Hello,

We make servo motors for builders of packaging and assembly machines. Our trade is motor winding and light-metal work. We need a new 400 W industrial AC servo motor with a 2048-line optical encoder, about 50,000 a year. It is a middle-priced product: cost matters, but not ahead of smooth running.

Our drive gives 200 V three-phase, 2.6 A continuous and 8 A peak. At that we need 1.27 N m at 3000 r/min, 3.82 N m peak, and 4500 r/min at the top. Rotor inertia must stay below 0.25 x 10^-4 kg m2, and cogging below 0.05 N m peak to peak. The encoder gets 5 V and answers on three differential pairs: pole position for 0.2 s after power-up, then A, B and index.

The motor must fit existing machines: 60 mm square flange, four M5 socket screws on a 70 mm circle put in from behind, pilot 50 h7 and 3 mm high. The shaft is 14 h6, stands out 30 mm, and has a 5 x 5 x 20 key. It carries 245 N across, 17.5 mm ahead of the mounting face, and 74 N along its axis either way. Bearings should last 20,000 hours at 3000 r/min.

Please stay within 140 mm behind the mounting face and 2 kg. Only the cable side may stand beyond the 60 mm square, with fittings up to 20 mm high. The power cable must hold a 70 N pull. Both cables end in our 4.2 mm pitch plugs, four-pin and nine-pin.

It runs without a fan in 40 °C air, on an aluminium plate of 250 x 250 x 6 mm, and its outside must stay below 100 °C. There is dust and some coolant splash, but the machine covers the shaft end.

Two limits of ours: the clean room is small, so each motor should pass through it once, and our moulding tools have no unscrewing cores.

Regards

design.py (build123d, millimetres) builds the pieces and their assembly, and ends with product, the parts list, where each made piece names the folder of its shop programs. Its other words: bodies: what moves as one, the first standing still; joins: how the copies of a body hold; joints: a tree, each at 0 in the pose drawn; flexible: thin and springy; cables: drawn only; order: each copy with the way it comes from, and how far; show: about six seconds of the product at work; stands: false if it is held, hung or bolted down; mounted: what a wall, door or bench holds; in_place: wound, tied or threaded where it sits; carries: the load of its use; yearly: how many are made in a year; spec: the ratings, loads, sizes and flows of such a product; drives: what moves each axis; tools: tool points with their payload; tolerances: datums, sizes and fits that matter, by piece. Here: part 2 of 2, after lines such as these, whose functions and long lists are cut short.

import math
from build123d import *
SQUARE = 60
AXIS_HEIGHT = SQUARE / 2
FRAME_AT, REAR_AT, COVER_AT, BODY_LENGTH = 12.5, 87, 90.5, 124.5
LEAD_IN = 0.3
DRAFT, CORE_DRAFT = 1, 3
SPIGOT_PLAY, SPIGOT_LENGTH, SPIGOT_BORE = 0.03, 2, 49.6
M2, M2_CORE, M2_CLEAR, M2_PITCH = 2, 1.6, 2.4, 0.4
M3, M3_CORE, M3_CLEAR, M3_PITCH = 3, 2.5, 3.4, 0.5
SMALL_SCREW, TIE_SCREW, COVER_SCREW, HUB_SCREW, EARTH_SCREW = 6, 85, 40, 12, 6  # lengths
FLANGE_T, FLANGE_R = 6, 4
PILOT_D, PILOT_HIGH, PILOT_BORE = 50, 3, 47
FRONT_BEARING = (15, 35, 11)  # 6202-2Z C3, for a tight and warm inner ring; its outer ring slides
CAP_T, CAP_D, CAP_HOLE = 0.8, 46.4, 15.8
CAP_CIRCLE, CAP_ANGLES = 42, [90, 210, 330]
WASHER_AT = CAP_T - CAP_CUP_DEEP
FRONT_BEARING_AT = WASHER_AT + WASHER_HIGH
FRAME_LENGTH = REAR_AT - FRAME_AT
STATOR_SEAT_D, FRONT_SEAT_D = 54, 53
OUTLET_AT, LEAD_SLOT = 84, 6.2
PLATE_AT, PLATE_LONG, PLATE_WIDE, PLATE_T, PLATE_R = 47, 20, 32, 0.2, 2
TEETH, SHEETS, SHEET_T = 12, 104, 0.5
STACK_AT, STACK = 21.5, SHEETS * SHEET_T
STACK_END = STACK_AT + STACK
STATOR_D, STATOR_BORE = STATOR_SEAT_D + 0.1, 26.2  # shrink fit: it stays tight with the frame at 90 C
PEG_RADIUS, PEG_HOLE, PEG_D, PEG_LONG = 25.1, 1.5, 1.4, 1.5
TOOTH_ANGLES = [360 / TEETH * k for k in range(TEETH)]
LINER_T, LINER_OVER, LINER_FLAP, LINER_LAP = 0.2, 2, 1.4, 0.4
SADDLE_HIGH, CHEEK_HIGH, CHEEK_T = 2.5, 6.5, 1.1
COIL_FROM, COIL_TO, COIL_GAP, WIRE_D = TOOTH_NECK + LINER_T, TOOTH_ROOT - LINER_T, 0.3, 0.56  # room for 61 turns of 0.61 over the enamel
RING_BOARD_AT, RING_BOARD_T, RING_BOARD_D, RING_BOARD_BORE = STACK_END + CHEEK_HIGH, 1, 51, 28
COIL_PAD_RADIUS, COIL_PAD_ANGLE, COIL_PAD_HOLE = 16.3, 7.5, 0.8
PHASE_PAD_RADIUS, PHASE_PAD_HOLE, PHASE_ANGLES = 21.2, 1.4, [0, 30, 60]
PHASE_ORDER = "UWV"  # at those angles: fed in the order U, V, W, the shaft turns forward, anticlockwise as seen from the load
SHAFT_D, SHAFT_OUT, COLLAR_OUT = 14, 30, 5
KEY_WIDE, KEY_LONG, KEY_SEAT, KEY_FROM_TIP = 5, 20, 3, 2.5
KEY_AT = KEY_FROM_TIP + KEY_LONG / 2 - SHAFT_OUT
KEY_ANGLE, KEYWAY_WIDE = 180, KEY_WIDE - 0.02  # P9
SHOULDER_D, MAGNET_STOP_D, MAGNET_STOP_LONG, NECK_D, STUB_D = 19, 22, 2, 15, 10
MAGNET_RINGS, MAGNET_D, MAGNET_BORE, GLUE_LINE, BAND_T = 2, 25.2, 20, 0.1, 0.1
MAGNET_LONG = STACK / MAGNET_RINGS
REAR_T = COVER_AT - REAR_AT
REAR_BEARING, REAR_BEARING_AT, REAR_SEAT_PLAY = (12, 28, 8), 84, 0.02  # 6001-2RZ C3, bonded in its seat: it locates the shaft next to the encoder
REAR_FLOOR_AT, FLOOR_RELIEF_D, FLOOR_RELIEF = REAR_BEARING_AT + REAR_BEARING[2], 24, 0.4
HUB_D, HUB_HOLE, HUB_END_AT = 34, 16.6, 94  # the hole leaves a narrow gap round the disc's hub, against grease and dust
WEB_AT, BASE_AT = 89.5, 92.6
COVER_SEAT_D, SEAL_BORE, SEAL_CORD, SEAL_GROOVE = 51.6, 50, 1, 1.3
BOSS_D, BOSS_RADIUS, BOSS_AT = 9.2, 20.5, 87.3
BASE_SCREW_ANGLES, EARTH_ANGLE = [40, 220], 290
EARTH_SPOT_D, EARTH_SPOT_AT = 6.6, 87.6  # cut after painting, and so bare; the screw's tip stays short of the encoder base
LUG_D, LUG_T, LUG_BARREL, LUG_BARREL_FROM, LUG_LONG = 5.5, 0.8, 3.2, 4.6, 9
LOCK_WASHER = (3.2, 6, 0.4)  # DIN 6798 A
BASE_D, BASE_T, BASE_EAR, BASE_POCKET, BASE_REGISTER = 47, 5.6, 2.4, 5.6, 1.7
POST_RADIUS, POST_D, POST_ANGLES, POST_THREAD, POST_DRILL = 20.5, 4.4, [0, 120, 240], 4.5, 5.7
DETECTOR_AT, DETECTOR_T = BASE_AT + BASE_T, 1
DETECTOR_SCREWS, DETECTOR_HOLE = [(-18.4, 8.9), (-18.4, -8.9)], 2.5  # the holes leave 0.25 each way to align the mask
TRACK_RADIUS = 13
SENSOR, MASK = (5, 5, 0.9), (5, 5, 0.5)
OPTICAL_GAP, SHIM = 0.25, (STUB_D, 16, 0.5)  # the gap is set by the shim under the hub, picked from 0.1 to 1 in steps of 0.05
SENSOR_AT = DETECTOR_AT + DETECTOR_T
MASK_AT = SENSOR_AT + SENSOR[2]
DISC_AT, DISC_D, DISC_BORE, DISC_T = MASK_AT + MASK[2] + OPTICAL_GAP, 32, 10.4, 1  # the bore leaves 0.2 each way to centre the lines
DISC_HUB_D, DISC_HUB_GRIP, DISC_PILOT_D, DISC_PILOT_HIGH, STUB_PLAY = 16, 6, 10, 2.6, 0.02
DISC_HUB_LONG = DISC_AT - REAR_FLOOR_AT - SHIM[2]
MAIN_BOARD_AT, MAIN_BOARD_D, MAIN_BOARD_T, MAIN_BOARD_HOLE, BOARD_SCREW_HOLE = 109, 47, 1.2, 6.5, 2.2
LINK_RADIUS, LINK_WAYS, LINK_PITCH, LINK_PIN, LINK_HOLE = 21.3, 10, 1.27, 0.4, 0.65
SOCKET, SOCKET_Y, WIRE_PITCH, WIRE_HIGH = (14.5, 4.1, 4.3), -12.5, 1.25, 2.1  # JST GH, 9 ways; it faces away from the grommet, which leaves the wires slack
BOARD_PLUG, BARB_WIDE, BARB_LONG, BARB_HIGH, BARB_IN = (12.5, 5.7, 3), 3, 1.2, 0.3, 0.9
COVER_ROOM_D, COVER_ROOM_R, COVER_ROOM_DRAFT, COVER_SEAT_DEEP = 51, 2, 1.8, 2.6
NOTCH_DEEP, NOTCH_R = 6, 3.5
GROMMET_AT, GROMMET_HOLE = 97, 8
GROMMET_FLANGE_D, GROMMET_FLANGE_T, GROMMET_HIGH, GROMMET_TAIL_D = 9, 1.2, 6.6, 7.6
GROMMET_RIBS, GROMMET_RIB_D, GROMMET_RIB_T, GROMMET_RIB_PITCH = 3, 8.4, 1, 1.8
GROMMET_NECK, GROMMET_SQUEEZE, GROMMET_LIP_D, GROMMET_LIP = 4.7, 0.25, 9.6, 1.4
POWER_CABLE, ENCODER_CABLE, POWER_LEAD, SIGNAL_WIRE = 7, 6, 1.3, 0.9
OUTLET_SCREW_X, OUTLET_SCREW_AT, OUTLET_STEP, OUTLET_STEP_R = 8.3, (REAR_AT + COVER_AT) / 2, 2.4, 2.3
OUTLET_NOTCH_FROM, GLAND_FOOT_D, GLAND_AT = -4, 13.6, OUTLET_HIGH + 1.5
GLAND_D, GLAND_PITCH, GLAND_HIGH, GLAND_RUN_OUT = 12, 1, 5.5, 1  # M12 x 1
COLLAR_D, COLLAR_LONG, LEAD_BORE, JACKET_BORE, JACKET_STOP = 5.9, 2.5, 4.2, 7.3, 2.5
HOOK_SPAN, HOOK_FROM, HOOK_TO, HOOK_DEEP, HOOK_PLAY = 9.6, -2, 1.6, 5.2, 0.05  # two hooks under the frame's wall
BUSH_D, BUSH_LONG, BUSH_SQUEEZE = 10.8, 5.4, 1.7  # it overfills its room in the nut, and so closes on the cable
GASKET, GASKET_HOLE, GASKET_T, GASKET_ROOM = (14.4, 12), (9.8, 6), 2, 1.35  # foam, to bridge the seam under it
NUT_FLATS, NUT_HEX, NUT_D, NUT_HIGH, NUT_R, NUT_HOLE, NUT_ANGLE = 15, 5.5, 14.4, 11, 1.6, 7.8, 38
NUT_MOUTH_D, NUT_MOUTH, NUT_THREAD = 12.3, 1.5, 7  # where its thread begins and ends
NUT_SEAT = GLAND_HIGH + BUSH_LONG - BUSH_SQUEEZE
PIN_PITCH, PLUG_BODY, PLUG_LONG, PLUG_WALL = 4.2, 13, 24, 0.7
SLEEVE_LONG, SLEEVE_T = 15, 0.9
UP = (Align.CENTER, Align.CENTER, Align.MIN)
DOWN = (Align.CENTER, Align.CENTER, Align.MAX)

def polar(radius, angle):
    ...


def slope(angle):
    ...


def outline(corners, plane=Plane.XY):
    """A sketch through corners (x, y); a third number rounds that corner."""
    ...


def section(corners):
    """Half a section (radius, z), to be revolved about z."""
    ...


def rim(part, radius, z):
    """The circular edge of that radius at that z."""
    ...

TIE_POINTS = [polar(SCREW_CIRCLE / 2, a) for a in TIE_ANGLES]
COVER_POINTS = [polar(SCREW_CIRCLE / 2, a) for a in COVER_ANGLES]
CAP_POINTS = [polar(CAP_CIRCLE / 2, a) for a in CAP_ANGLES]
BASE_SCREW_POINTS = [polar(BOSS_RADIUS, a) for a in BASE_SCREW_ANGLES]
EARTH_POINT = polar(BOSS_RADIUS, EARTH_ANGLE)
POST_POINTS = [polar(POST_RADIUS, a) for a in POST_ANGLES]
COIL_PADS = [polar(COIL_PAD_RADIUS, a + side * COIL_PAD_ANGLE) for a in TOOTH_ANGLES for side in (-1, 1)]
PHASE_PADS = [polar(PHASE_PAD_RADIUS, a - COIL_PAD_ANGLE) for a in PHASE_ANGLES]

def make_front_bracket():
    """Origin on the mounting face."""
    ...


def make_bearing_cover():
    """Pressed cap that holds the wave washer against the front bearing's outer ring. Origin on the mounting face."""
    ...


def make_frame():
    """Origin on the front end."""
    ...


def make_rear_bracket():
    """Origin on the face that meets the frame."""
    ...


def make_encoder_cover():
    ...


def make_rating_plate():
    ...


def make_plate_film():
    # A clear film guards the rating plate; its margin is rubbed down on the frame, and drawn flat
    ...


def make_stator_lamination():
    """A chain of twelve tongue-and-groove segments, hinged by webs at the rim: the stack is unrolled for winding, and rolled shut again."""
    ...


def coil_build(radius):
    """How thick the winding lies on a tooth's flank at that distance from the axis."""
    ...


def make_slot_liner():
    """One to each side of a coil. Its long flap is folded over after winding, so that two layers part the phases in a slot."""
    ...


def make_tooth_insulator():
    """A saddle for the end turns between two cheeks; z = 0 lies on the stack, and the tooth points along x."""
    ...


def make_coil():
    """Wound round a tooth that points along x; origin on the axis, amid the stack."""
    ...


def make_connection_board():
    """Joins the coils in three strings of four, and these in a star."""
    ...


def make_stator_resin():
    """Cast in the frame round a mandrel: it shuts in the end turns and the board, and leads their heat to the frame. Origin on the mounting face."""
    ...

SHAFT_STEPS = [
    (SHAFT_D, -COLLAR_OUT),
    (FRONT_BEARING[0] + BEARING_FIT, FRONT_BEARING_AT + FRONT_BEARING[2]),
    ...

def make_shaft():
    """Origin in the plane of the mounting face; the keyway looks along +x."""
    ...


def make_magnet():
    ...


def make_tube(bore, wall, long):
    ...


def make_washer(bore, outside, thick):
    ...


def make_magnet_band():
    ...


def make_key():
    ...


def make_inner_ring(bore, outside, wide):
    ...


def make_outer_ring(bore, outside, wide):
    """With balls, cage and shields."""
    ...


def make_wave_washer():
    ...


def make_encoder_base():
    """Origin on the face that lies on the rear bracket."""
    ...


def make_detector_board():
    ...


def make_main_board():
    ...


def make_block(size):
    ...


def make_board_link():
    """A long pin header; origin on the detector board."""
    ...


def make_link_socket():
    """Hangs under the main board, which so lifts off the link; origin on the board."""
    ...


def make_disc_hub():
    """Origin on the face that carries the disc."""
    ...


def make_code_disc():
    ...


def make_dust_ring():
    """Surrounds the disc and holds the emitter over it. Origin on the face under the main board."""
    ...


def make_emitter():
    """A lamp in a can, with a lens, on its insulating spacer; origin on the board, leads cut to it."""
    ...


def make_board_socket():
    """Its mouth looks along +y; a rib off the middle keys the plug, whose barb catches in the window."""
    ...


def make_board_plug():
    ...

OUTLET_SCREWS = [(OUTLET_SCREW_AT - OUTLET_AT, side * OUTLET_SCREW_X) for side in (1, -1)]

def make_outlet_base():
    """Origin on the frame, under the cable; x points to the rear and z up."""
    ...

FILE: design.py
def make_gland_nut():
    """Screwed right down on the gland's foot, which sets the bush's squeeze."""
    with BuildPart() as nut:
        with BuildSketch():
            RegularPolygon(NUT_FLATS / 2, 6, major_radius=False, rotation=30)
        extrude(amount=NUT_HEX, taper=DRAFT / 2)
        revolve(section([(0, 0), (NUT_FLATS / 2 + 1, 0), (NUT_FLATS / 2 + 1, NUT_HEX - 0.7), (NUT_D / 2, NUT_HEX), (0, NUT_HEX)]), Axis.Z, mode=Mode.INTERSECT)
        revolve(section([(0, NUT_HEX), (NUT_D / 2, NUT_HEX), (NUT_D / 2 - (NUT_HIGH - NUT_HEX) * slope(DRAFT), NUT_HIGH, NUT_R), (0, NUT_HIGH)]), Axis.Z)
        core = (GLAND_D - GLAND_PITCH) / 2
        revolve(section([(0, 0), (GLAND_D / 2, 0), (GLAND_D / 2, NUT_THREAD), (core, NUT_THREAD), (core - NUT_SEAT * slope(DRAFT / 2), NUT_SEAT), (NUT_HOLE / 2, NUT_SEAT), (NUT_HOLE / 2, NUT_HIGH), (0, NUT_HIGH)]), Axis.Z, mode=Mode.SUBTRACT)
        Cylinder(NUT_MOUTH_D / 2, NUT_MOUTH, align=UP, mode=Mode.SUBTRACT)
        chamfer(rim(nut, NUT_HOLE / 2, NUT_HIGH), LEAD_IN)
    return nut.part


def make_gland_bush():
    """Shut in by the nut and pressed on the gland's end, so that it closes on the cable."""
    return make_washer(POWER_CABLE, BUSH_D, BUSH_LONG)


def make_outlet_gasket():
    """Its hole passes over the outlet base's hooks."""
    with BuildPart() as gasket:
        with BuildSketch():
            SlotOverall(*GASKET, rotation=90)
            SlotOverall(*GASKET_HOLE, rotation=90, mode=Mode.SUBTRACT)
        extrude(amount=GASKET_T)
    return gasket.part


def make_grommet():
    """Snapped into the cover, then bonded to the cable's jacket, whose pull its lip takes. Origin on the cover's top; z up."""
    neck, tail = GROMMET_HOLE / 2 + GROMMET_SQUEEZE, GROMMET_TAIL_D / 2
    with BuildPart() as grommet:
        revolve(section([(0, -GROMMET_NECK - GROMMET_LIP), (GROMMET_HOLE / 2 - LEAD_IN, -GROMMET_NECK - GROMMET_LIP), (GROMMET_LIP_D / 2, -GROMMET_NECK), (neck, -GROMMET_NECK), (neck, 0), (0, 0)]), Axis.Z)
        Cylinder(GROMMET_FLANGE_D / 2, GROMMET_FLANGE_T, align=UP)
        Cylinder(tail, GROMMET_HIGH, align=UP)
        with Locations(*[(0, 0, GROMMET_HIGH - GROMMET_RIB_PITCH * k) for k in range(GROMMET_RIBS)]):
            Cylinder(GROMMET_RIB_D / 2, GROMMET_RIB_T, align=DOWN)
        Hole(ENCODER_CABLE / 2)
    return grommet.part


def make_plug(ways):
    """A crimp plug with ways x ways pins in keyed silos, and a latch; the wires enter at z = 0."""
    side, silo = ways * PIN_PITCH + 2 * PLUG_WALL, PIN_PITCH - PLUG_WALL
    with BuildPart() as plug:
        with BuildSketch():
            RectangleRounded(side, side, 0.6)
        extrude(amount=PLUG_BODY)
        with BuildSketch(Plane.XY.offset(PLUG_BODY)):
            with GridLocations(PIN_PITCH, PIN_PITCH, ways, ways):
                RectangleRounded(silo, silo, 1)
                Circle(silo / 2 - 0.5, mode=Mode.SUBTRACT)
                Circle(0.6)
            with Locations((side / 2 - PLUG_WALL - silo / 6, side / 2 - PLUG_WALL - silo / 6)):
                Rectangle(silo / 4, silo / 4)
        extrude(amount=PLUG_LONG - PLUG_BODY)
        with GridLocations(PIN_PITCH, PIN_PITCH, ways, ways):
            Box(silo - 0.5, silo - 0.5, 4, align=UP, mode=Mode.SUBTRACT)
        top = side / 2
        latch = [(top, 9), (top + 1.4, 9), (top + 1.8, 3), (top + 3, 3), (top + 2.4, 12), (top + 2.4, PLUG_LONG), (top + 1.6, PLUG_LONG), (top + 0.2, PLUG_LONG - 2), (top + 1.2, PLUG_LONG - 2), (top + 1.2, 11.5), (top, 11.5)]
        extrude(outline(latch, Plane.YZ), amount=2.2, both=True)
    return plug.part


def make_earth_lug():
    """A ring terminal; its barrel points along +x."""
    with BuildPart() as lug:
        with BuildSketch():
            Circle(LUG_D / 2)
            Rectangle(LUG_LONG, LUG_BARREL - 0.6, align=(Align.MIN, Align.CENTER))
            Circle(M3_CLEAR / 2 - 0.1, mode=Mode.SUBTRACT)
        extrude(amount=LUG_T)
        with BuildSketch(Plane.YZ.offset(LUG_BARREL_FROM)):
            with Locations((0, LUG_BARREL / 2 + 0.1)):
                Circle(LUG_BARREL / 2)
                Circle(LUG_BARREL / 2 - LUG_T, mode=Mode.SUBTRACT)
        extrude(amount=LUG_LONG - LUG_BARREL_FROM)
    return lug.part


# ================================================================ screws and seals
def make_pan_screw(d, long):
    """ISO 7045, with a cross recess."""
    head, high = {M2: (4, 1.6), M3: (5.6, 2.4)}[d]
    with BuildPart() as screw:
        revolve(section([(0, -long), (0.38 * d, -long), (d / 2, 0.12 * d - long), (d / 2, 0), (head / 2, 0), (head / 2, high, 0.55 * high), (0, high)]), Axis.Z)
        for plane in (Plane.XZ, Plane.YZ):
            extrude(outline([(-0.28 * head, high), (-0.1 * d, 0.25 * high), (0.1 * d, 0.25 * high), (0.28 * head, high)], plane), amount=0.12 * d, both=True, mode=Mode.SUBTRACT)
    return screw.part


def make_socket_screw(long):
    """ISO 4762, M3."""
    head, high, key = 5.5, 3, 2.5
    with BuildPart() as screw:
        Cylinder(head / 2, high, align=UP)
        Cylinder(M3 / 2, long, align=DOWN)
        chamfer(rim(screw, head / 2, high) + rim(screw, M3 / 2, -long), LEAD_IN)
        with BuildSketch(Plane.XY.offset(high)):
            RegularPolygon(key / 2, 6, major_radius=False)
        extrude(amount=-1.6, mode=Mode.SUBTRACT)
    return screw.part


def make_o_ring(bore):
    with BuildPart() as ring:
        Torus(bore / 2 + SEAL_CORD / 2, SEAL_CORD / 2)
    return ring.part


# ================================================================ places
MOTOR = Plane((0, 0, AXIS_HEIGHT), x_dir=(0, 1, 0), z_dir=(1, 0, 0))
FORWARD = Rot(180, 0, 0)  # a piece whose z points to the shaft's tip


def at(z, x=0, y=0):
    """On the motor's axis, z behind the mounting face."""
    return MOTOR.location * Pos(x, y, z)


def on_top(z, up=0, y=0):
    return Pos(z, y, SQUARE + up)


def heading(start, angle):
    """Lying on the floor from start, at that angle to the motor's axis."""
    return Plane(start, x_dir=(*polar(1, angle + 90), 0), z_dir=(*polar(1, angle), 0))


POWER_SLEEVE = heading((-8, 46, POWER_CABLE / 2 + SLEEVE_T), -9)
POWER_PLUG = heading((42, 40, PIN_PITCH + PLUG_WALL), 0)
ENCODER_SLEEVE = heading((28, 54, ENCODER_CABLE / 2 + SLEEVE_T), 3)
ENCODER_PLUG = heading((71, 60, 1.5 * PIN_PITCH + PLUG_WALL), 0)
EARTH_SPOT = at(EARTH_SPOT_AT, *EARTH_POINT) * Rot(0, 0, EARTH_ANGLE - 105) * FORWARD
EARTH_LUG = EARTH_SPOT * Pos(0, 0, LOCK_WASHER[2])


def way(place, *points):
    """Points (x, y, z, direction) of a cable on the fixed body, given in that place's coordinates."""
    plane = Plane(place)
    return [["housing", list(plane.from_local_coords(p[:3])), list((plane.from_local_coords(p[3]) - plane.origin).normalized())] for p in points]


def cable(d, finish, *stretches):
    return {"d": d, "finish": finish, "through": [point for stretch in stretches for point in stretch]}


def pins(ways):
    """In the order of their numbers; pin 1 stands in the keyed silo, in the row under the latch."""
    return [(PIN_PITCH * ((ways - 1) / 2 - i), PIN_PITCH * ((ways - 1) / 2 - j)) for j in range(ways) for i in range(ways)]


BACK, FRONT, RISE, FALL = (0, 0, 1), (0, 0, -1), (0, 1, 0), (0, -1, 0)  # in the motor's coordinates
JACKET_END, COLLAR_END = SQUARE / 2 + JACKET_STOP, SQUARE / 2 - HOOK_DEEP
LEAD_BEND, LEAD_LANE = 3 * POWER_LEAD, 19
GROMMET_END = SQUARE / 2 - GROMMET_NECK - GROMMET_LIP
POWER_COLOURS = ["red", "white", "blue", "green"]  # U, V, W, earth
SIGNAL_COLOURS = ["blue", "dark blue", "yellow", "#a08c1e", "green", "dark green", "grey", "red", "orange"]  # A, /A, B, /B, Z, /Z, 0 V, 5 V, frame

power_cable = cable(POWER_CABLE, "black rubber",
                    way(at(OUTLET_AT), (0, JACKET_END, 0, RISE), (0, SQUARE / 2 + GLAND_AT + NUT_HIGH, 0, RISE)),
                    way(Pos(), (77.5, 0.5, 96.5, (-5.7, 0.7, 7.8)), (61, 3, 110, (-9, 2.2, 3.7)), (36, 11, 113, (-9, 3, -1.3)), (11, 21, 103, (-8, 3.5, -5)), (-14, 32, 79, (-6, 3, -8)), (-35, 48, 29, (-1, 2, -10))),
                    way(POWER_SLEEVE.location, (0, 0, 0, BACK), (0, 0, SLEEVE_LONG, BACK)))
encoder_cable = cable(ENCODER_CABLE, "black rubber",
                      way(at(GROMMET_AT), (0, GROMMET_END, 0, RISE), (0, SQUARE / 2 + GROMMET_HIGH, 0, RISE)),
                      way(Pos(), (91, 2, 86, (-5.2, 2, 8)), (73, 10, 103, (-8, 4, 3.5)), (45, 19, 104.5, (-9, 3, -1.8)), (17, 30, 93, (-7.5, 4, -5)), (-6, 42, 66, (-5, 3, -8)), (-19, 57, 25, (0, 3, -10)), (3, 57, 3.2, (10, -2.5, 0))),
                      way(ENCODER_SLEEVE.location, (0, 0, 0, BACK), (0, 0, SLEEVE_LONG, BACK)))
power_tails = [cable(POWER_LEAD, colour + " plastic", way(POWER_SLEEVE.location, (x / 2.5, y / 2.5, SLEEVE_LONG, BACK)), way(POWER_PLUG.location, (x, y, 0, BACK), (x, y, 4, BACK)))
               for colour, (x, y) in zip(POWER_COLOURS, pins(2))]
signal_tails = [cable(SIGNAL_WIRE, colour + " plastic", way(ENCODER_SLEEVE.location, (x / 3.2, y / 3.2, SLEEVE_LONG, BACK)), way(ENCODER_PLUG.location, (x, y, 0, BACK), (x, y, 4, BACK)))
                for colour, (x, y) in zip(SIGNAL_COLOURS, pins(3))]


def coil_end(x, y):
    """From the outer layer of a coil straight into its pad."""
    return cable(WIRE_D, "copper", way(at(0), (x, y, STACK_END + SADDLE_HIGH + coil_build(COIL_PAD_RADIUS), BACK), (x, y, RING_BOARD_AT + RING_BOARD_T, BACK)))


def round_hub(angle, z, turn=1, radius=LEAD_LANE):
    """A point of a lead that runs round the rear bearing's boss."""
    return (*polar(radius, angle), z, (*polar(turn, angle + 90), 0))


def into_jacket(x, z, side):
    """A lead's bend from that side into the outlet's collar, and its way up to the jacket."""
    return [(x + side * LEAD_BEND, COLLAR_END - LEAD_BEND - 1, OUTLET_AT + z, (-side, 0, 0)), (x, COLLAR_END - 1, OUTLET_AT + z, RISE), (x, JACKET_END, OUTLET_AT + z, RISE)]


def phase_lead(k, x, z):
    """From its pad on the connection board round the bearing's boss into the outlet."""
    pad, board_top, angle = PHASE_PADS[k], RING_BOARD_AT + RING_BOARD_T, PHASE_ANGLES[k] - COIL_PAD_ANGLE
    dx, dy = polar(LEAD_BEND, angle + 105)
    lane = [round_hub(a - COIL_PAD_ANGLE + 5, OUTLET_AT + z) for a in PHASE_ANGLES[k + 1:]]
    return cable(POWER_LEAD, POWER_COLOURS["UVW".index(PHASE_ORDER[k])] + " plastic", way(at(0), (*pad, RING_BOARD_AT, BACK), (*pad, board_top, BACK), (pad[0] + dx, pad[1] + dy, board_top + LEAD_BEND, (dx, dy, 0)), *lane, *into_jacket(x, z, 1)))


def signal_wire(k):
    """From the jacket's end past base and board, and in a loop behind the board into its plug: 70 long, so that the cover comes right off."""
    x, row, bend = WIRE_PITCH * (4 - k), SIGNAL_WIRE * (k % 3 - 1), 3.3
    lane, low, mouth = GROMMET_END - bend, MAIN_BOARD_AT + MAIN_BOARD_T + WIRE_HIGH, SOCKET_Y - (SOCKET[1] + BOARD_PLUG[1]) / 2
    return cable(SIGNAL_WIRE, SIGNAL_COLOURS[k] + " plastic", way(at(0), (SIGNAL_WIRE * (1 - k // 3), GROMMET_END, GROMMET_AT + row, FALL), (x / 3, lane, GROMMET_AT + row + bend, (x / 12, 0, 1)),
                                                                 (x, lane, low, BACK), (x, lane - 2 * bend, low + 2 * bend, FALL), (x, mouth, low + 2 * bend, FALL),
                                                                 (x, mouth - bend, low + bend, FRONT), (x, mouth, low, RISE)))


phase_leads = [phase_lead(k, x, z) for k, (x, z) in enumerate(((0, -1), (0, 1), (1, 0)))]
# the earth lead runs half round the bearing's boss, so that its lug is screwed on while the rear bracket is held aside
earth_lead = cable(POWER_LEAD, "green plastic", way(EARTH_LUG, (LUG_BARREL_FROM + 1, 0, LUG_BARREL / 2 + 0.1, (1, 0, 0)), (LUG_LONG, 0, LUG_BARREL / 2 + 0.1, (1, 0, 0))),
                   way(at(0), *[round_hub(a, OUTLET_AT + 1, -1, BOSS_RADIUS) for a in (230, 180, 130)], *into_jacket(-1, 0, -1)))

if __name__ == "__main__":
    lamination, liner, insulator, coil, magnet = make_stator_lamination(), make_slot_liner(), make_tooth_insulator(), make_coil(), make_magnet()
    small_screw, tie_screw, cover_screw = make_pan_screw(M2, SMALL_SCREW), make_socket_screw(TIE_SCREW), make_pan_screw(M3, COVER_SCREW)
    assembly = Compound(children=[
        at(0) * make_front_bracket(),  # Front bracket-1
        at(0) * make_bearing_cover(),  # Bearing cover-1
        at(FRAME_AT) * make_frame(),  # Frame-1
        at(REAR_AT) * make_rear_bracket(),  # Rear bracket-1
        at(COVER_AT) * make_encoder_cover(),  # Encoder cover-1
        on_top(PLATE_AT) * make_rating_plate(),  # Rating plate-1
        on_top(PLATE_AT, PLATE_T) * make_plate_film(),  # Plate film-1
        *[at(STACK_AT + SHEET_T * k) * lamination for k in range(SHEETS)],  # Stator lamination
        *[at(STACK_AT - LINER_OVER) * Rot(0, 0, a) * liner for a in TOOTH_ANGLES],  # Slot liner
        *[at(STACK_END + LINER_OVER) * Rot(0, 0, a) * FORWARD * liner for a in TOOTH_ANGLES],  # Slot liner
        *[at(STACK_AT) * Rot(0, 0, a) * FORWARD * insulator for a in TOOTH_ANGLES],  # Tooth insulator
        *[at(STACK_END) * Rot(0, 0, a) * insulator for a in TOOTH_ANGLES],  # Tooth insulator
        *[at(STACK_AT + STACK / 2) * Rot(0, 0, a) * coil for a in TOOTH_ANGLES],  # Stator coil
        at(RING_BOARD_AT) * make_connection_board(),  # Connection board-1
        at(0) * make_stator_resin(),  # Stator resin-1
        at(0) * Rot(0, 0, KEY_ANGLE) * make_shaft(),  # Shaft-1
        at(KEY_AT) * Rot(0, 0, KEY_ANGLE) * Pos(SHAFT_D / 2 - KEY_SEAT, 0) * Rot(0, 90, 0) * make_key(),  # Key-1
        *[at(STACK_AT + MAGNET_LONG * k) * magnet for k in range(MAGNET_RINGS)],  # Rotor magnet
        at(STACK_AT) * make_magnet_band(),  # Magnet band-1
        at(FRONT_BEARING_AT) * make_inner_ring(*FRONT_BEARING),  # Front bearing inner ring-1
        at(FRONT_BEARING_AT) * make_outer_ring(*FRONT_BEARING),  # Front bearing outer ring-1
        at(REAR_BEARING_AT) * make_inner_ring(*REAR_BEARING),  # Rear bearing inner ring-1
        at(REAR_BEARING_AT) * make_outer_ring(*REAR_BEARING),  # Rear bearing outer ring-1
        at(WASHER_AT) * make_wave_washer(),  # Wave washer-1
        at(BASE_AT) * make_encoder_base(),  # Encoder base-1
        at(DETECTOR_AT) * make_detector_board(),  # Detector board-1
        at(SENSOR_AT, -TRACK_RADIUS) * make_block(SENSOR),  # Photodiode array-1
        at(MASK_AT, -TRACK_RADIUS) * make_block(MASK),  # Encoder mask-1
        at(SENSOR_AT, -LINK_RADIUS) * make_board_link(),  # Board link-1
        at(REAR_FLOOR_AT) * make_washer(*SHIM),  # Hub shim-1
        at(DISC_AT) * make_disc_hub(),  # Disc hub-1
        at(DISC_AT) * make_code_disc(),  # Encoder disc-1
        at(MAIN_BOARD_AT) * make_dust_ring(),  # Dust ring-1
        at(MAIN_BOARD_AT, -TRACK_RADIUS) * Rot(0, 0, 90) * FORWARD * make_emitter(),  # Emitter-1
        at(MAIN_BOARD_AT) * make_main_board(),  # Encoder board-1
        at(MAIN_BOARD_AT, -LINK_RADIUS) * make_link_socket(),  # Link socket-1
        at(MAIN_BOARD_AT + MAIN_BOARD_T, 0, SOCKET_Y) * Rot(0, 0, 180) * make_board_socket(),  # Board socket-1
        at(MAIN_BOARD_AT + MAIN_BOARD_T + WIRE_HIGH, 0, SOCKET_Y - SOCKET[1] / 2) * Rot(0, 0, 180) * make_board_plug(),  # Board plug-1
        at(COVER_AT + SEAL_GROOVE / 2) * make_o_ring(SEAL_BORE),  # Cover seal-1
        on_top(GROMMET_AT, -(GROMMET_AT - COVER_AT) * slope(DRAFT)) * make_grommet(),  # Encoder grommet-1
        on_top(OUTLET_AT) * make_outlet_base(),  # Outlet base-1
        on_top(OUTLET_AT, GASKET_ROOM - GASKET_T) * make_outlet_gasket(),  # Outlet gasket-1
        on_top(OUTLET_AT, GLAND_AT + GLAND_HIGH) * make_gland_bush(),  # Gland bush-1
        on_top(OUTLET_AT, GLAND_AT) * Rot(0, 0, NUT_ANGLE) * make_gland_nut(),  # Gland nut-1
        EARTH_LUG * make_earth_lug(),  # Earth lug-1
        *[place * make_washer(*LOCK_WASHER) for place in (EARTH_SPOT, EARTH_LUG * Pos(0, 0, LUG_T))],  # Lock washer
        EARTH_LUG * Pos(0, 0, LUG_T + LOCK_WASHER[2]) * make_pan_screw(M3, EARTH_SCREW),  # Earth screw-1
        *[at(0, x, y) * FORWARD * small_screw for x, y in CAP_POINTS],  # Small screw
        *[on_top(OUTLET_AT + x, OUTLET_STEP, y) * small_screw for x, y in OUTLET_SCREWS],  # Small screw
        *[at(SENSOR_AT, x, y) * small_screw for x, y in DETECTOR_SCREWS],  # Small screw
        *[at(BASE_AT + BASE_EAR, x, y) * small_screw for x, y in BASE_SCREW_POINTS],  # Small screw
        *[at(MAIN_BOARD_AT + MAIN_BOARD_T, x, y) * small_screw for x, y in POST_POINTS],  # Small screw
        *[at(COVER_AT, x, y) * tie_screw for x, y in TIE_POINTS],  # Tie screw
        *[at(BODY_LENGTH - NOTCH_DEEP, x, y) * cover_screw for x, y in COVER_POINTS],  # Cover screw
        at(DISC_AT + DISC_PILOT_HIGH) * make_socket_screw(HUB_SCREW),  # Hub screw, thread lock-1
        POWER_SLEEVE.location * make_tube(POWER_CABLE, SLEEVE_T, SLEEVE_LONG),  # Power sleeve-1
        ENCODER_SLEEVE.location * make_tube(ENCODER_CABLE, SLEEVE_T, SLEEVE_LONG),  # Encoder sleeve-1
        POWER_PLUG.location * make_plug(2),  # Power plug-1
        ENCODER_PLUG.location * make_plug(3),  # Encoder plug-1
    ])


def copies(name, first, last=None):
    return [f"{name}-{k}" for k in range(first, (last or first) + 1)]


def put(names, way_in, travel):
    return {"put": [names] if isinstance(names, str) else names, "from": way_in, "travel": travel}


def thread(d, pitch, start, end, male=False):
    return {"male": male, "d": d, "pitch": pitch, "from": list(start), "to": list(end)}


AHEAD, BEHIND, ABOVE = [-1, 0, 0], [1, 0, 0], [0, 0, 1]
SHEET_NAMES, MAGNET_NAMES = copies("Stator lamination", 1, SHEETS), copies("Rotor magnet", 1, MAGNET_RINGS)
BLACK = "#17171a gloss paint"

product = {
    "name": "AC servo motor 400 W, 200 V, 3000 rpm, with incremental encoder",
    "yearly": 50000,
    "pieces": {
        "Front bracket": {"folder": "front_bracket", "material": "aluminium A380", "finish": BLACK},
        "Bearing cover": {"folder": "bearing_cover", "material": "steel DC01", "finish": "blackened steel"},
        "Frame": {"folder": "frame", "material": "aluminium 6063-T6", "finish": BLACK},
        "Rear bracket": {"folder": "rear_bracket", "material": "aluminium A380", "finish": BLACK},
        "Encoder cover": {"folder": "encoder_cover", "material": "aluminium A380", "finish": BLACK},
        "Rating plate": {"folder": "rating_plate", "material": "PET", "finish": "#c4c6c6 plastic"},
        "Plate film": {"folder": "plate_film", "material": "PET", "finish": "clear"},
        "Stator lamination": {"folder": "stator_lamination", "material": "electrical steel M400-50A", "finish": "steel"},
        # polyester film faced with aramid paper, which the inserting machine cuts and creases
        "Slot liner": {"folder": "slot_liner", "material": "PET", "finish": "white plastic", "flexible": True},
        "Tooth insulator": {"folder": "tooth_insulator", "material": "PBT-GF30 V0", "finish": "#e4dcc4 plastic"},
        "Connection board": {"folder": "connection_board", "material": "FR4", "finish": "green"},
        "Shaft": {"folder": "shaft", "material": "steel C45", "finish": "bright steel"},
        "Encoder base": {"folder": "encoder_base", "material": "aluminium A380", "finish": "aluminium"},
        "Detector board": {"folder": "detector_board", "material": "FR4", "finish": "green"},
        "Encoder board": {"folder": "encoder_board", "material": "FR4", "finish": "green"},
        "Disc hub": {"folder": "disc_hub", "material": "aluminium 6061-T6", "finish": "aluminium"},
        "Dust ring": {"folder": "dust_ring", "material": "PBT-GF30", "finish": "black plastic"},
        "Outlet base": {"folder": "outlet_base", "material": "PA6-GF30 V0", "finish": "#26292d plastic",
                        "threads": [thread(GLAND_D, GLAND_PITCH, (0, 0, GLAND_AT + GLAND_RUN_OUT), (0, 0, GLAND_AT + GLAND_HIGH), male=True)]},
        "Gland nut": {"folder": "gland_nut", "material": "PA6-GF30 V0", "finish": "black plastic", "threads": [thread(GLAND_D, GLAND_PITCH, (0, 0, NUT_MOUTH), (0, 0, NUT_THREAD))]},
        "Outlet gasket": {"folder": "outlet_gasket", "material": "foam", "finish": "black rubber"},  # closed-cell EPDM
        "Gland bush": {"folder": "gland_bush", "material": "rubber NBR", "finish": "black rubber"},
        "Encoder grommet": {"folder": "encoder_grommet", "material": "rubber NBR", "finish": "black rubber"},
        # only the wire, the resin and the tape are bought: coils and band are wound in place, and the resin is poured
        "Stator coil": {"bought": "enamelled copper winding wire 0.56 mm, class 155, 59 turns", "material": "copper", "finish": "copper", "grams": 17.2},
        "Stator resin": {"bought": "mineral-filled epoxy casting resin, class 155, UL 94 V-0", "material": "epoxy", "finish": "#2b2622 plastic", "grams": 23},
        "Rotor magnet": {"bought": "sintered NdFeB ring magnet N42SH, radially oriented, 25.2 x 20 x 26, nickel-plated, magnetised on the shaft with 8 skewed poles", "material": "neodymium magnet", "finish": "nickel", "grams": 36},
        "Magnet band": {"bought": "glass-fibre banding tape in epoxy, 0.1 mm", "material": "glass-fibre epoxy", "finish": "#b9a66a plastic", "grams": 0.8},
        "Key": {"bought": "parallel key DIN6885 A 5 x 5 x 20, steel C45", "material": "steel C45", "finish": "bright steel", "grams": 3.7},
        "Front bearing inner ring": {"bought": "BEARING 6202", "material": "steel, with 2Z shields and C3 clearance", "grams": 13},
        "Front bearing outer ring": {"bought": "BEARING 6202", "material": "steel, with 2Z shields and C3 clearance", "grams": 32},
        "Rear bearing inner ring": {"bought": "BEARING 6001", "material": "steel, with 2RZ seals and C3 clearance", "grams": 6},
        "Rear bearing outer ring": {"bought": "BEARING 6001", "material": "steel, with 2RZ seals and C3 clearance", "grams": 16},
        "Wave washer": {"bought": "wave spring washer for bearing 6202, 34.6 x 29 x 0.5, 2.8 free, 110 N at 1.6", "material": "spring steel", "finish": "bright steel", "grams": 1.1, "flexible": True},
        # six tracks: A, B, index, and U, V, W for the rotor's poles; each is read by a pair of opposed cells, and the chip holds the lamp's brightness
        "Photodiode array": {"bought": "six-channel encoder photo-IC with differential photodiode array and lamp control (iC-LTA type), QFN32 5 x 5, 5 V, 120 C", "material": "epoxy", "finish": "#2a2140 plastic", "grams": 0.06},
        "Encoder mask": {"bought": "chromium-on-glass encoder mask, 2048 lines, index and commutation, 5 x 5 x 0.5", "material": "glass", "finish": "clear", "grams": 0.03},
        "Encoder disc": {"bought": "chromium-on-glass encoder disc 32 x 1, 2048 lines, index and U, V, W tracks for 8 poles", "material": "glass", "finish": "chrome", "grams": 1.8},
        "Emitter": {"bought": "infrared LED 850 nm, TO-46 with collimating lens and spacer, 50 mA, 125 C", "material": "steel and glass", "finish": "nickel", "grams": 0.3},
        "Board link": {"bought": "long pin header, 10 pins, 1.27 pitch, 1 A", "material": "brass in nylon", "finish": "black plastic", "grams": 0.3},
        "Link socket": {"bought": "header socket, 10 ways, 1.27 pitch, 1 A", "material": "brass in nylon", "finish": "black plastic", "grams": 0.2},
        "Board socket": {"bought": "JST GH socket SM09B-GHS-TB, 9 ways, 1 A", "material": "nylon", "finish": "#e9e2c8 plastic", "grams": 0.3},
        "Board plug": {"bought": "JST GH plug GHR-09V-S, 9 ways, 1 A", "material": "nylon", "finish": "white plastic", "grams": 0.2},
        "Cover seal": {"bought": "ORING 50x1", "material": "rubber NBR"},
        "Hub shim": {"bought": "shim ring DIN988 10 x 16 x 0.5", "material": "steel", "finish": "bright steel", "grams": 0.5},
        "Lock washer": {"bought": "serrated lock washer DIN6798 A 3.2", "material": "spring steel", "finish": "zinc steel", "grams": 0.06},
        "Earth lug": {"bought": "bare crimp ring terminal 0.5 to 1.25 mm2, M3", "material": "copper", "finish": "tin", "grams": 0.4},
        "Earth screw": {"bought": "ISO7045 M3x6"},
        # these and the cover screws go in with thread lock as well
        "Small screw": {"bought": "ISO7045 M2x6", "finish": "blackened steel"},
        "Tie screw": {"bought": "long socket head through-bolt M3 x 85, class 10.9, thread lock", "material": "steel", "finish": "blackened steel", "grams": 5.2,
                      "threads": [thread(M3, M3_PITCH, (0, 0, 18 - TIE_SCREW), (0, 0, -TIE_SCREW), male=True)]},
        "Cover screw": {"bought": "cross-recessed pan head screw JIS B1111 M3 x 40", "material": "steel", "finish": "blackened steel", "grams": 2.5,
                        "threads": [thread(M3, M3_PITCH, (0, 0, 0), (0, 0, -COVER_SCREW), male=True)]},
        "Hub screw, thread lock": {"bought": "ISO4762 M3x12"},
        "Power sleeve": {"bought": "heat-shrink tube 9.5, adhesive-lined", "material": "polyolefin rubber", "finish": "black rubber", "grams": 0.4},
        "Encoder sleeve": {"bought": "heat-shrink tube 8, adhesive-lined", "material": "polyolefin rubber", "finish": "black rubber", "grams": 0.3},
        "Power plug": {"bought": "crimp plug, 4 pins at 4.2 pitch, 600 V, 9 A", "material": "nylon", "finish": "#e3dab4 plastic", "grams": 2.2},
        "Encoder plug": {"bought": "crimp plug, 9 pins at 4.2 pitch, 600 V, 9 A", "material": "nylon", "finish": "#e3dab4 plastic", "grams": 4.5},
    },
    "bodies": {
        "housing": ["Frame-1"],
        "rotor": ["Shaft-1", "Key-1", *MAGNET_NAMES, "Magnet band-1", "Front bearing inner ring-1", "Rear bearing inner ring-1", "Hub shim-1", "Disc hub-1", "Encoder disc-1", "Hub screw, thread lock-1"],
    },

    "joins": [
        *[[a, b, "glue"] for a, b in zip(SHEET_NAMES, SHEET_NAMES[1:])],  # self-bonding varnish
        *[[name, "Frame-1", "press"] for name in SHEET_NAMES],  # the frame is shrunk on at 170 C
        *[[f"Stator coil-{k % TEETH + 1}", f"Tooth insulator-{k + 1}", "tie"] for k in range(2 * TEETH)],
        # the resin bonds all that it shuts in
        *[[f"Tooth insulator-{k + 1}", SHEET_NAMES[0 if k < TEETH else -1], "glue"] for k in range(2 * TEETH)],
        *[[f"Slot liner-{k + 1}", f"Stator coil-{k % TEETH + 1}", "glue"] for k in range(2 * TEETH)],
        *[["Stator resin-1", name, "glue"] for name in ("Frame-1", "Connection board-1", *copies("Stator coil", 1, TEETH))],
        *[["Connection board-1", name, "glue"] for name in copies("Tooth insulator", TEETH + 1, 2 * TEETH)],  # and the 24 soldered coil ends hold it
        # elastic addition-curing silicone adhesive, cured at 150 C with the rings centred in a jig: the warm shaft then never stretches them
        *[[name, "Shaft-1", "glue"] for name in MAGNET_NAMES],
        *[["Magnet band-1", name, "tie"] for name in MAGNET_NAMES],
        ["Key-1", "Shaft-1", "press"],
        ["Front bearing inner ring-1", "Shaft-1", "press"],
        ["Rear bearing inner ring-1", "Shaft-1", "press"],
        ["Rear bearing outer ring-1", "Rear bracket-1", "glue"],  # retaining compound, 175 C
        ["Encoder disc-1", "Disc hub-1", "glue"],
        ["Photodiode array-1", "Detector board-1", "solder"],
        ["Encoder mask-1", "Photodiode array-1", "glue"],
        ["Board link-1", "Detector board-1", "solder"],
        ["Link socket-1", "Encoder board-1", "solder"],
        ["Emitter-1", "Encoder board-1", "solder"],
        ["Board socket-1", "Encoder board-1", "solder"],
        ["Board plug-1", "Board socket-1", "snap"],
        ["Encoder grommet-1", "Encoder cover-1", "snap"],
        ["Rating plate-1", "Frame-1", "glue"],
        ["Plate film-1", "Rating plate-1", "glue"],
    ],
    "joints": [{"name": "shaft", "type": "hinge", "on": "housing", "moves": "rotor", "at": [0, 0, AXIS_HEIGHT], "axis": AHEAD}],
    "drives": [{"joint": "shaft", "by": [SHEET_NAMES[SHEETS // 2], "Rotor magnet-1"], "rated": 1.27, "peak": 3.82, "speed": 3000 * 6, "brake": False}],
    "tools": [{"on": "Shaft-1", "at": [KEY_AT, 0, AXIS_HEIGHT], "payload_kg": 25}],
    # Supply, from the servo drive in its cabinet, which also holds the fuses and the stop circuit, and shorts the phases to brake:
    #   200 V three-phase, 2.6 A rated but set to 2.3 A lasting, 8 A peak: power plug 1 U, 2 V, 3 W, by 0.5 mm2 leads to the connection board and its 12 coils
    #   protective earth: power plug 4, to the lug on the rear bracket
    #   5 V, 0.15 A: encoder plug 8 and 7, to the encoder board; that feeds the emitter
    #   A, B and index, as RS-422 pairs only once the board has a line driver and its switch-over: encoder board to encoder plug 1 to 6; frame earth on 9. There is no brake, fan or thermistor.
    "cables": [power_cable, encoder_cable, *power_tails, *signal_tails, *phase_leads, earth_lead, *[signal_wire(k) for k in range(9)], *[coil_end(x, y) for x, y in COIL_PADS]],
    "order": [
        {"group": "stator", "steps": [
            {"put": SHEET_NAMES[:1]},
            *[put(name, BEHIND, 5) for name in SHEET_NAMES[1:]],
            put(copies("Slot liner", 1, TEETH), BEHIND, 60),
            put(copies("Slot liner", TEETH + 1, 2 * TEETH), BEHIND, 60),
            put(copies("Tooth insulator", 1, TEETH), AHEAD, 10),
            put(copies("Tooth insulator", TEETH + 1, 2 * TEETH), BEHIND, 10),
            # the stack is unrolled on its hinges and wound in layers; the liners' flaps are folded over, and it is rolled shut on a mandrel
            {"put": copies("Stator coil", 1, TEETH), "in_place": "wound"},
            put("Connection board-1", BEHIND, 10)]},
        # the banded rotor is balanced in two planes with epoxy putty, on the shaft beside the magnets, and then magnetised
        {"group": "rotor", "steps": [
            {"put": ["Shaft-1"]},
            *[put(name, BEHIND, 85) for name in MAGNET_NAMES],
            {"put": ["Magnet band-1"], "in_place": "wound"},
            put(["Front bearing inner ring-1", "Front bearing outer ring-1"], AHEAD, 45)]},
        {"group": "rear end", "steps": [
            {"put": ["Rear bracket-1"]},
            put("Lock washer-1", AHEAD, 10),
            put("Earth lug-1", AHEAD, 10),
            put("Lock washer-2", AHEAD, 10),
            put("Earth screw-1", AHEAD, 15),
            put("Cover seal-1", BEHIND, 10)]},
        {"group": "detector", "steps": [
            {"put": ["Detector board-1"]},
            put(["Photodiode array-1", "Board link-1"], BEHIND, 15),
            put("Encoder mask-1", BEHIND, 15)]},
        {"group": "board", "steps": [{"put": ["Encoder board-1"]}, put(["Emitter-1", "Link socket-1"], AHEAD, 10), put("Board socket-1", BEHIND, 10)]},
        # nut, bush and base are threaded on from the cable's stripped end, before the lug is crimped on
        {"group": "outlet", "steps": [{"put": ["Outlet base-1"]}, put("Outlet gasket-1", [0, 0, -1], 10)]},
        {"group": "cover", "steps": [{"put": ["Encoder cover-1"]}, put("Encoder grommet-1", ABOVE, 15)]},
        {"put": ["Frame-1"]},
        put("@stator", BEHIND, 80),
        {"put": ["Stator resin-1"], "in_place": "poured"},
        # both brackets go on with a film of liquid gasket
        put("Front bracket-1", AHEAD, 20),
        put("@rotor", AHEAD, 110),
        put(["Rear bearing inner ring-1", "Rear bearing outer ring-1"], BEHIND, 25),
        # the outlet slides into the frame's open slot with its cable; then the phase leads are soldered, and the lug goes on the rear bracket
        put("@outlet", BEHIND, 20),
        put("@rear end", BEHIND, 25),
        put(copies("Tie screw", 1, 4), BEHIND, 100),
        # the washer holds the rear bearing on its floor while the retaining compound cures
        put("Wave washer-1", AHEAD, 40),
        put("Bearing cover-1", AHEAD, 40),
        put(copies("Small screw", 1, 3), AHEAD, 40),
        put(copies("Small screw", 4, 5), ABOVE, 20),
        put("Gland bush-1", ABOVE, 15),
        put("Gland nut-1", ABOVE, 20),
        put("Encoder base-1", BEHIND, 20),
        put(copies("Small screw", 8, 9), BEHIND, 25),
        put("@detector", BEHIND, 20),
        put(copies("Small screw", 6, 7), BEHIND, 20),
        put("Hub shim-1", BEHIND, 20),
        put("Disc hub-1", BEHIND, 20),
        put("Hub screw, thread lock-1", BEHIND, 20),
        # On the running shaft the disc's lines are centred under a microscope to 0.005, and turned to the rotor's poles, before its adhesive is cured by light.
        # Then a test head on the link shows the signals while the detector board is aligned; its screws, outside the disc, are tightened last.
        put("Encoder disc-1", BEHIND, 20),
        put("Dust ring-1", BEHIND, 15),
        put("@board", BEHIND, 15),
        put(copies("Small screw", 10, 12), BEHIND, 15),
        put("Board plug-1", [0, 0, -1], 10),
        put("@cover", BEHIND, 40),
        put(copies("Cover screw", 1, 4), BEHIND, 50),
        put("Rating plate-1", ABOVE, 10),
        put("Plate film-1", ABOVE, 10),
        put("Key-1", [0, -1, 0], 30),
        # the sleeves are threaded on and shrunk, and the crimped pins pushed into their plugs
        put(["Power sleeve-1", "Encoder sleeve-1", "Power plug-1", "Encoder plug-1"], [0, 1, 0], 40),
    ],
    "show": [
        {"move": {"shaft": 90}, "seconds": 0.8},
        {"move": {"shaft": 180}, "seconds": 0.8},
        {"move": {"shaft": -90}, "seconds": 1.2},
        {"move": {"shaft": 1350}, "seconds": 2.4, "steady": True},
        {"move": {"shaft": 1440}, "seconds": 0.8},
    ],
    "carries": [{"on": ["Shaft-1"], "newtons": 245}],
    "stands": False,
    "mounted": ["Front bracket-1"],
    # the placed faces keep the wave washer's height within 0.3, and the optical gap within the shims' range
    "tolerances": {
        "Front bracket": {"general": "ISO 2768-mK", "datums": [[PILOT_D / 2 + 2, 0, 0], [PILOT_D / 2, 0, -PILOT_HIGH / 2]], "features": [
            {"at": [PILOT_D / 2, 0, -PILOT_HIGH / 2], "size": "h7"},
            {"at": [FRONT_BEARING[1] / 2, 0, FLANGE_T], "size": "H6", "position": 0.03, "ra": 0.8},
            {"at": [(FRONT_SEAT_D - SPIGOT_PLAY) / 2, 0, FRAME_AT + SPIGOT_LENGTH / 2], "size": "js7", "position": 0.04},
            {"at": [CAP_CIRCLE / 2, 0, CAP_T], "place": 0.05},
            {"at": [SQUARE / 2 - 2, 0, FRAME_AT], "place": 0.05}]},
        "Frame": {"general": "ISO 2768-mK", "datums": [[SQUARE / 2 - 1, 0, 0], [FRONT_SEAT_D / 2, 0, SPIGOT_LENGTH]], "features": [
            {"at": [FRONT_SEAT_D / 2, 0, SPIGOT_LENGTH], "size": "H7"},
            {"at": [STATOR_SEAT_D / 2, 0, FRAME_LENGTH / 2], "size": "JS7", "position": 0.04, "ra": 1.6},
            {"at": [SQUARE / 2 - 1, 0, FRAME_LENGTH], "place": 0.05}]},
        "Stator lamination": {"general": "DIN 6930-m", "datums": [[PEG_RADIUS - 3, 0, 0], [STATOR_D / 2, 0, SHEET_T / 2]], "features": [
            {"at": [STATOR_D / 2, 0, SHEET_T / 2], "size": [-0.04, 0.04]}]},
        "Rear bracket": {"general": "ISO 2768-mK", "datums": [[SQUARE / 2 - 1, 0, 0], [(STATOR_SEAT_D - SPIGOT_PLAY) / 2, 0, -SPIGOT_LENGTH / 2]], "features": [
            {"at": [(STATOR_SEAT_D - SPIGOT_PLAY) / 2, 0, -SPIGOT_LENGTH / 2], "size": "js7"},
            {"at": [(REAR_BEARING[1] + REAR_SEAT_PLAY) / 2, 0, 0], "size": "JS7", "position": 0.03, "ra": 1.6},
            {"at": [FLOOR_RELIEF_D / 2 + 1, 0, REAR_FLOOR_AT - REAR_AT], "place": 0.05},
            {"at": [BOSS_RADIUS, 0, BASE_AT - REAR_AT], "place": 0.05},
            {"at": [(HUB_D - SPIGOT_PLAY) / 2, 0, BASE_AT - REAR_AT + 0.5], "size": "h7", "position": 0.05},
            {"at": [(COVER_SEAT_D - SPIGOT_PLAY) / 2, 0, REAR_T + SEAL_GROOVE + 0.2], "size": "h8"},
            {"at": [SEAL_BORE / 2, 0, REAR_T + SEAL_GROOVE / 2], "size": "h9", "ra": 1.6}]},
        "Encoder cover": {"general": "ISO 2768-mK", "datums": [[SQUARE / 2 - 1, 0, 0], [COVER_SEAT_D / 2, 0, COVER_SEAT_DEEP / 2]], "features": [
            {"at": [COVER_SEAT_D / 2, 0, COVER_SEAT_DEEP / 2], "size": "H8", "ra": 1.6}]},
        "Encoder base": {"general": "ISO 2768-mK", "datums": [[POST_RADIUS, 0, 0], [HUB_D / 2, 0, BASE_REGISTER / 2]], "features": [
            {"at": [HUB_D / 2, 0, BASE_REGISTER / 2], "size": "H7"}]},
        "Disc hub": {"general": "ISO 2768-fH", "datums": [[DISC_HUB_D / 2 - 1, 0, -DISC_HUB_LONG], [STUB_D / 2, 0, DISC_HUB_GRIP / 2 - DISC_HUB_LONG]], "features": [
            {"at": [STUB_D / 2, 0, DISC_HUB_GRIP / 2 - DISC_HUB_LONG], "size": "H7"},
            {"at": [DISC_HUB_D / 2 - 1, 0, 0], "place": 0.03, "ra": 0.8}]},
        "Shaft": {"general": "ISO 2768-mK", "datums": [[SHOULDER_D / 2 - 1, 0, SHAFT_STEPS[1][1]], [0, SHAFT_STEPS[1][0] / 2, FLANGE_T]], "features": [
            {"at": [0, SHAFT_D / 2, KEY_AT], "size": "h6", "position": 0.02, "ra": 0.8},
            {"at": [SHAFT_D / 2 - KEY_SEAT / 2, 0, KEY_AT + KEY_LONG / 2], "size": [-0.022, 0.008]},  # the keyway's width, 5 P9
            {"at": [0, SHAFT_STEPS[1][0] / 2, FLANGE_T], "size": "h5", "ra": 0.4},
            {"at": [0, SHAFT_STEPS[4][0] / 2, STACK_AT + STACK / 2], "size": "js8", "position": 0.04},
            {"at": [0, NECK_D / 2 - 0.7, REAR_BEARING_AT], "place": 0.05},
            {"at": [0, SHAFT_STEPS[6][0] / 2, REAR_AT], "size": "h5", "position": 0.02, "ra": 0.4},
            {"at": [0, SHAFT_STEPS[7][0] / 2, HUB_END_AT], "size": "js6", "position": 0.02, "ra": 0.8}]},
    },
    "spec": {
        "grams": 1700, "volts": 200, "watts": 400, "rpm": 4500, "ambient": 40,
        "mates": [["Front bracket-1", "PCD 70"]],
        "loads": [{"on": "Shaft-1", "newtons": 245, "way": [0, 0, -1], "at": [KEY_AT, 0, AXIS_HEIGHT]}, {"on": "Shaft-1", "newtons": 74, "way": BEHIND, "at": [-SHAFT_OUT, 0, AXIS_HEIGHT]}],
    },
}
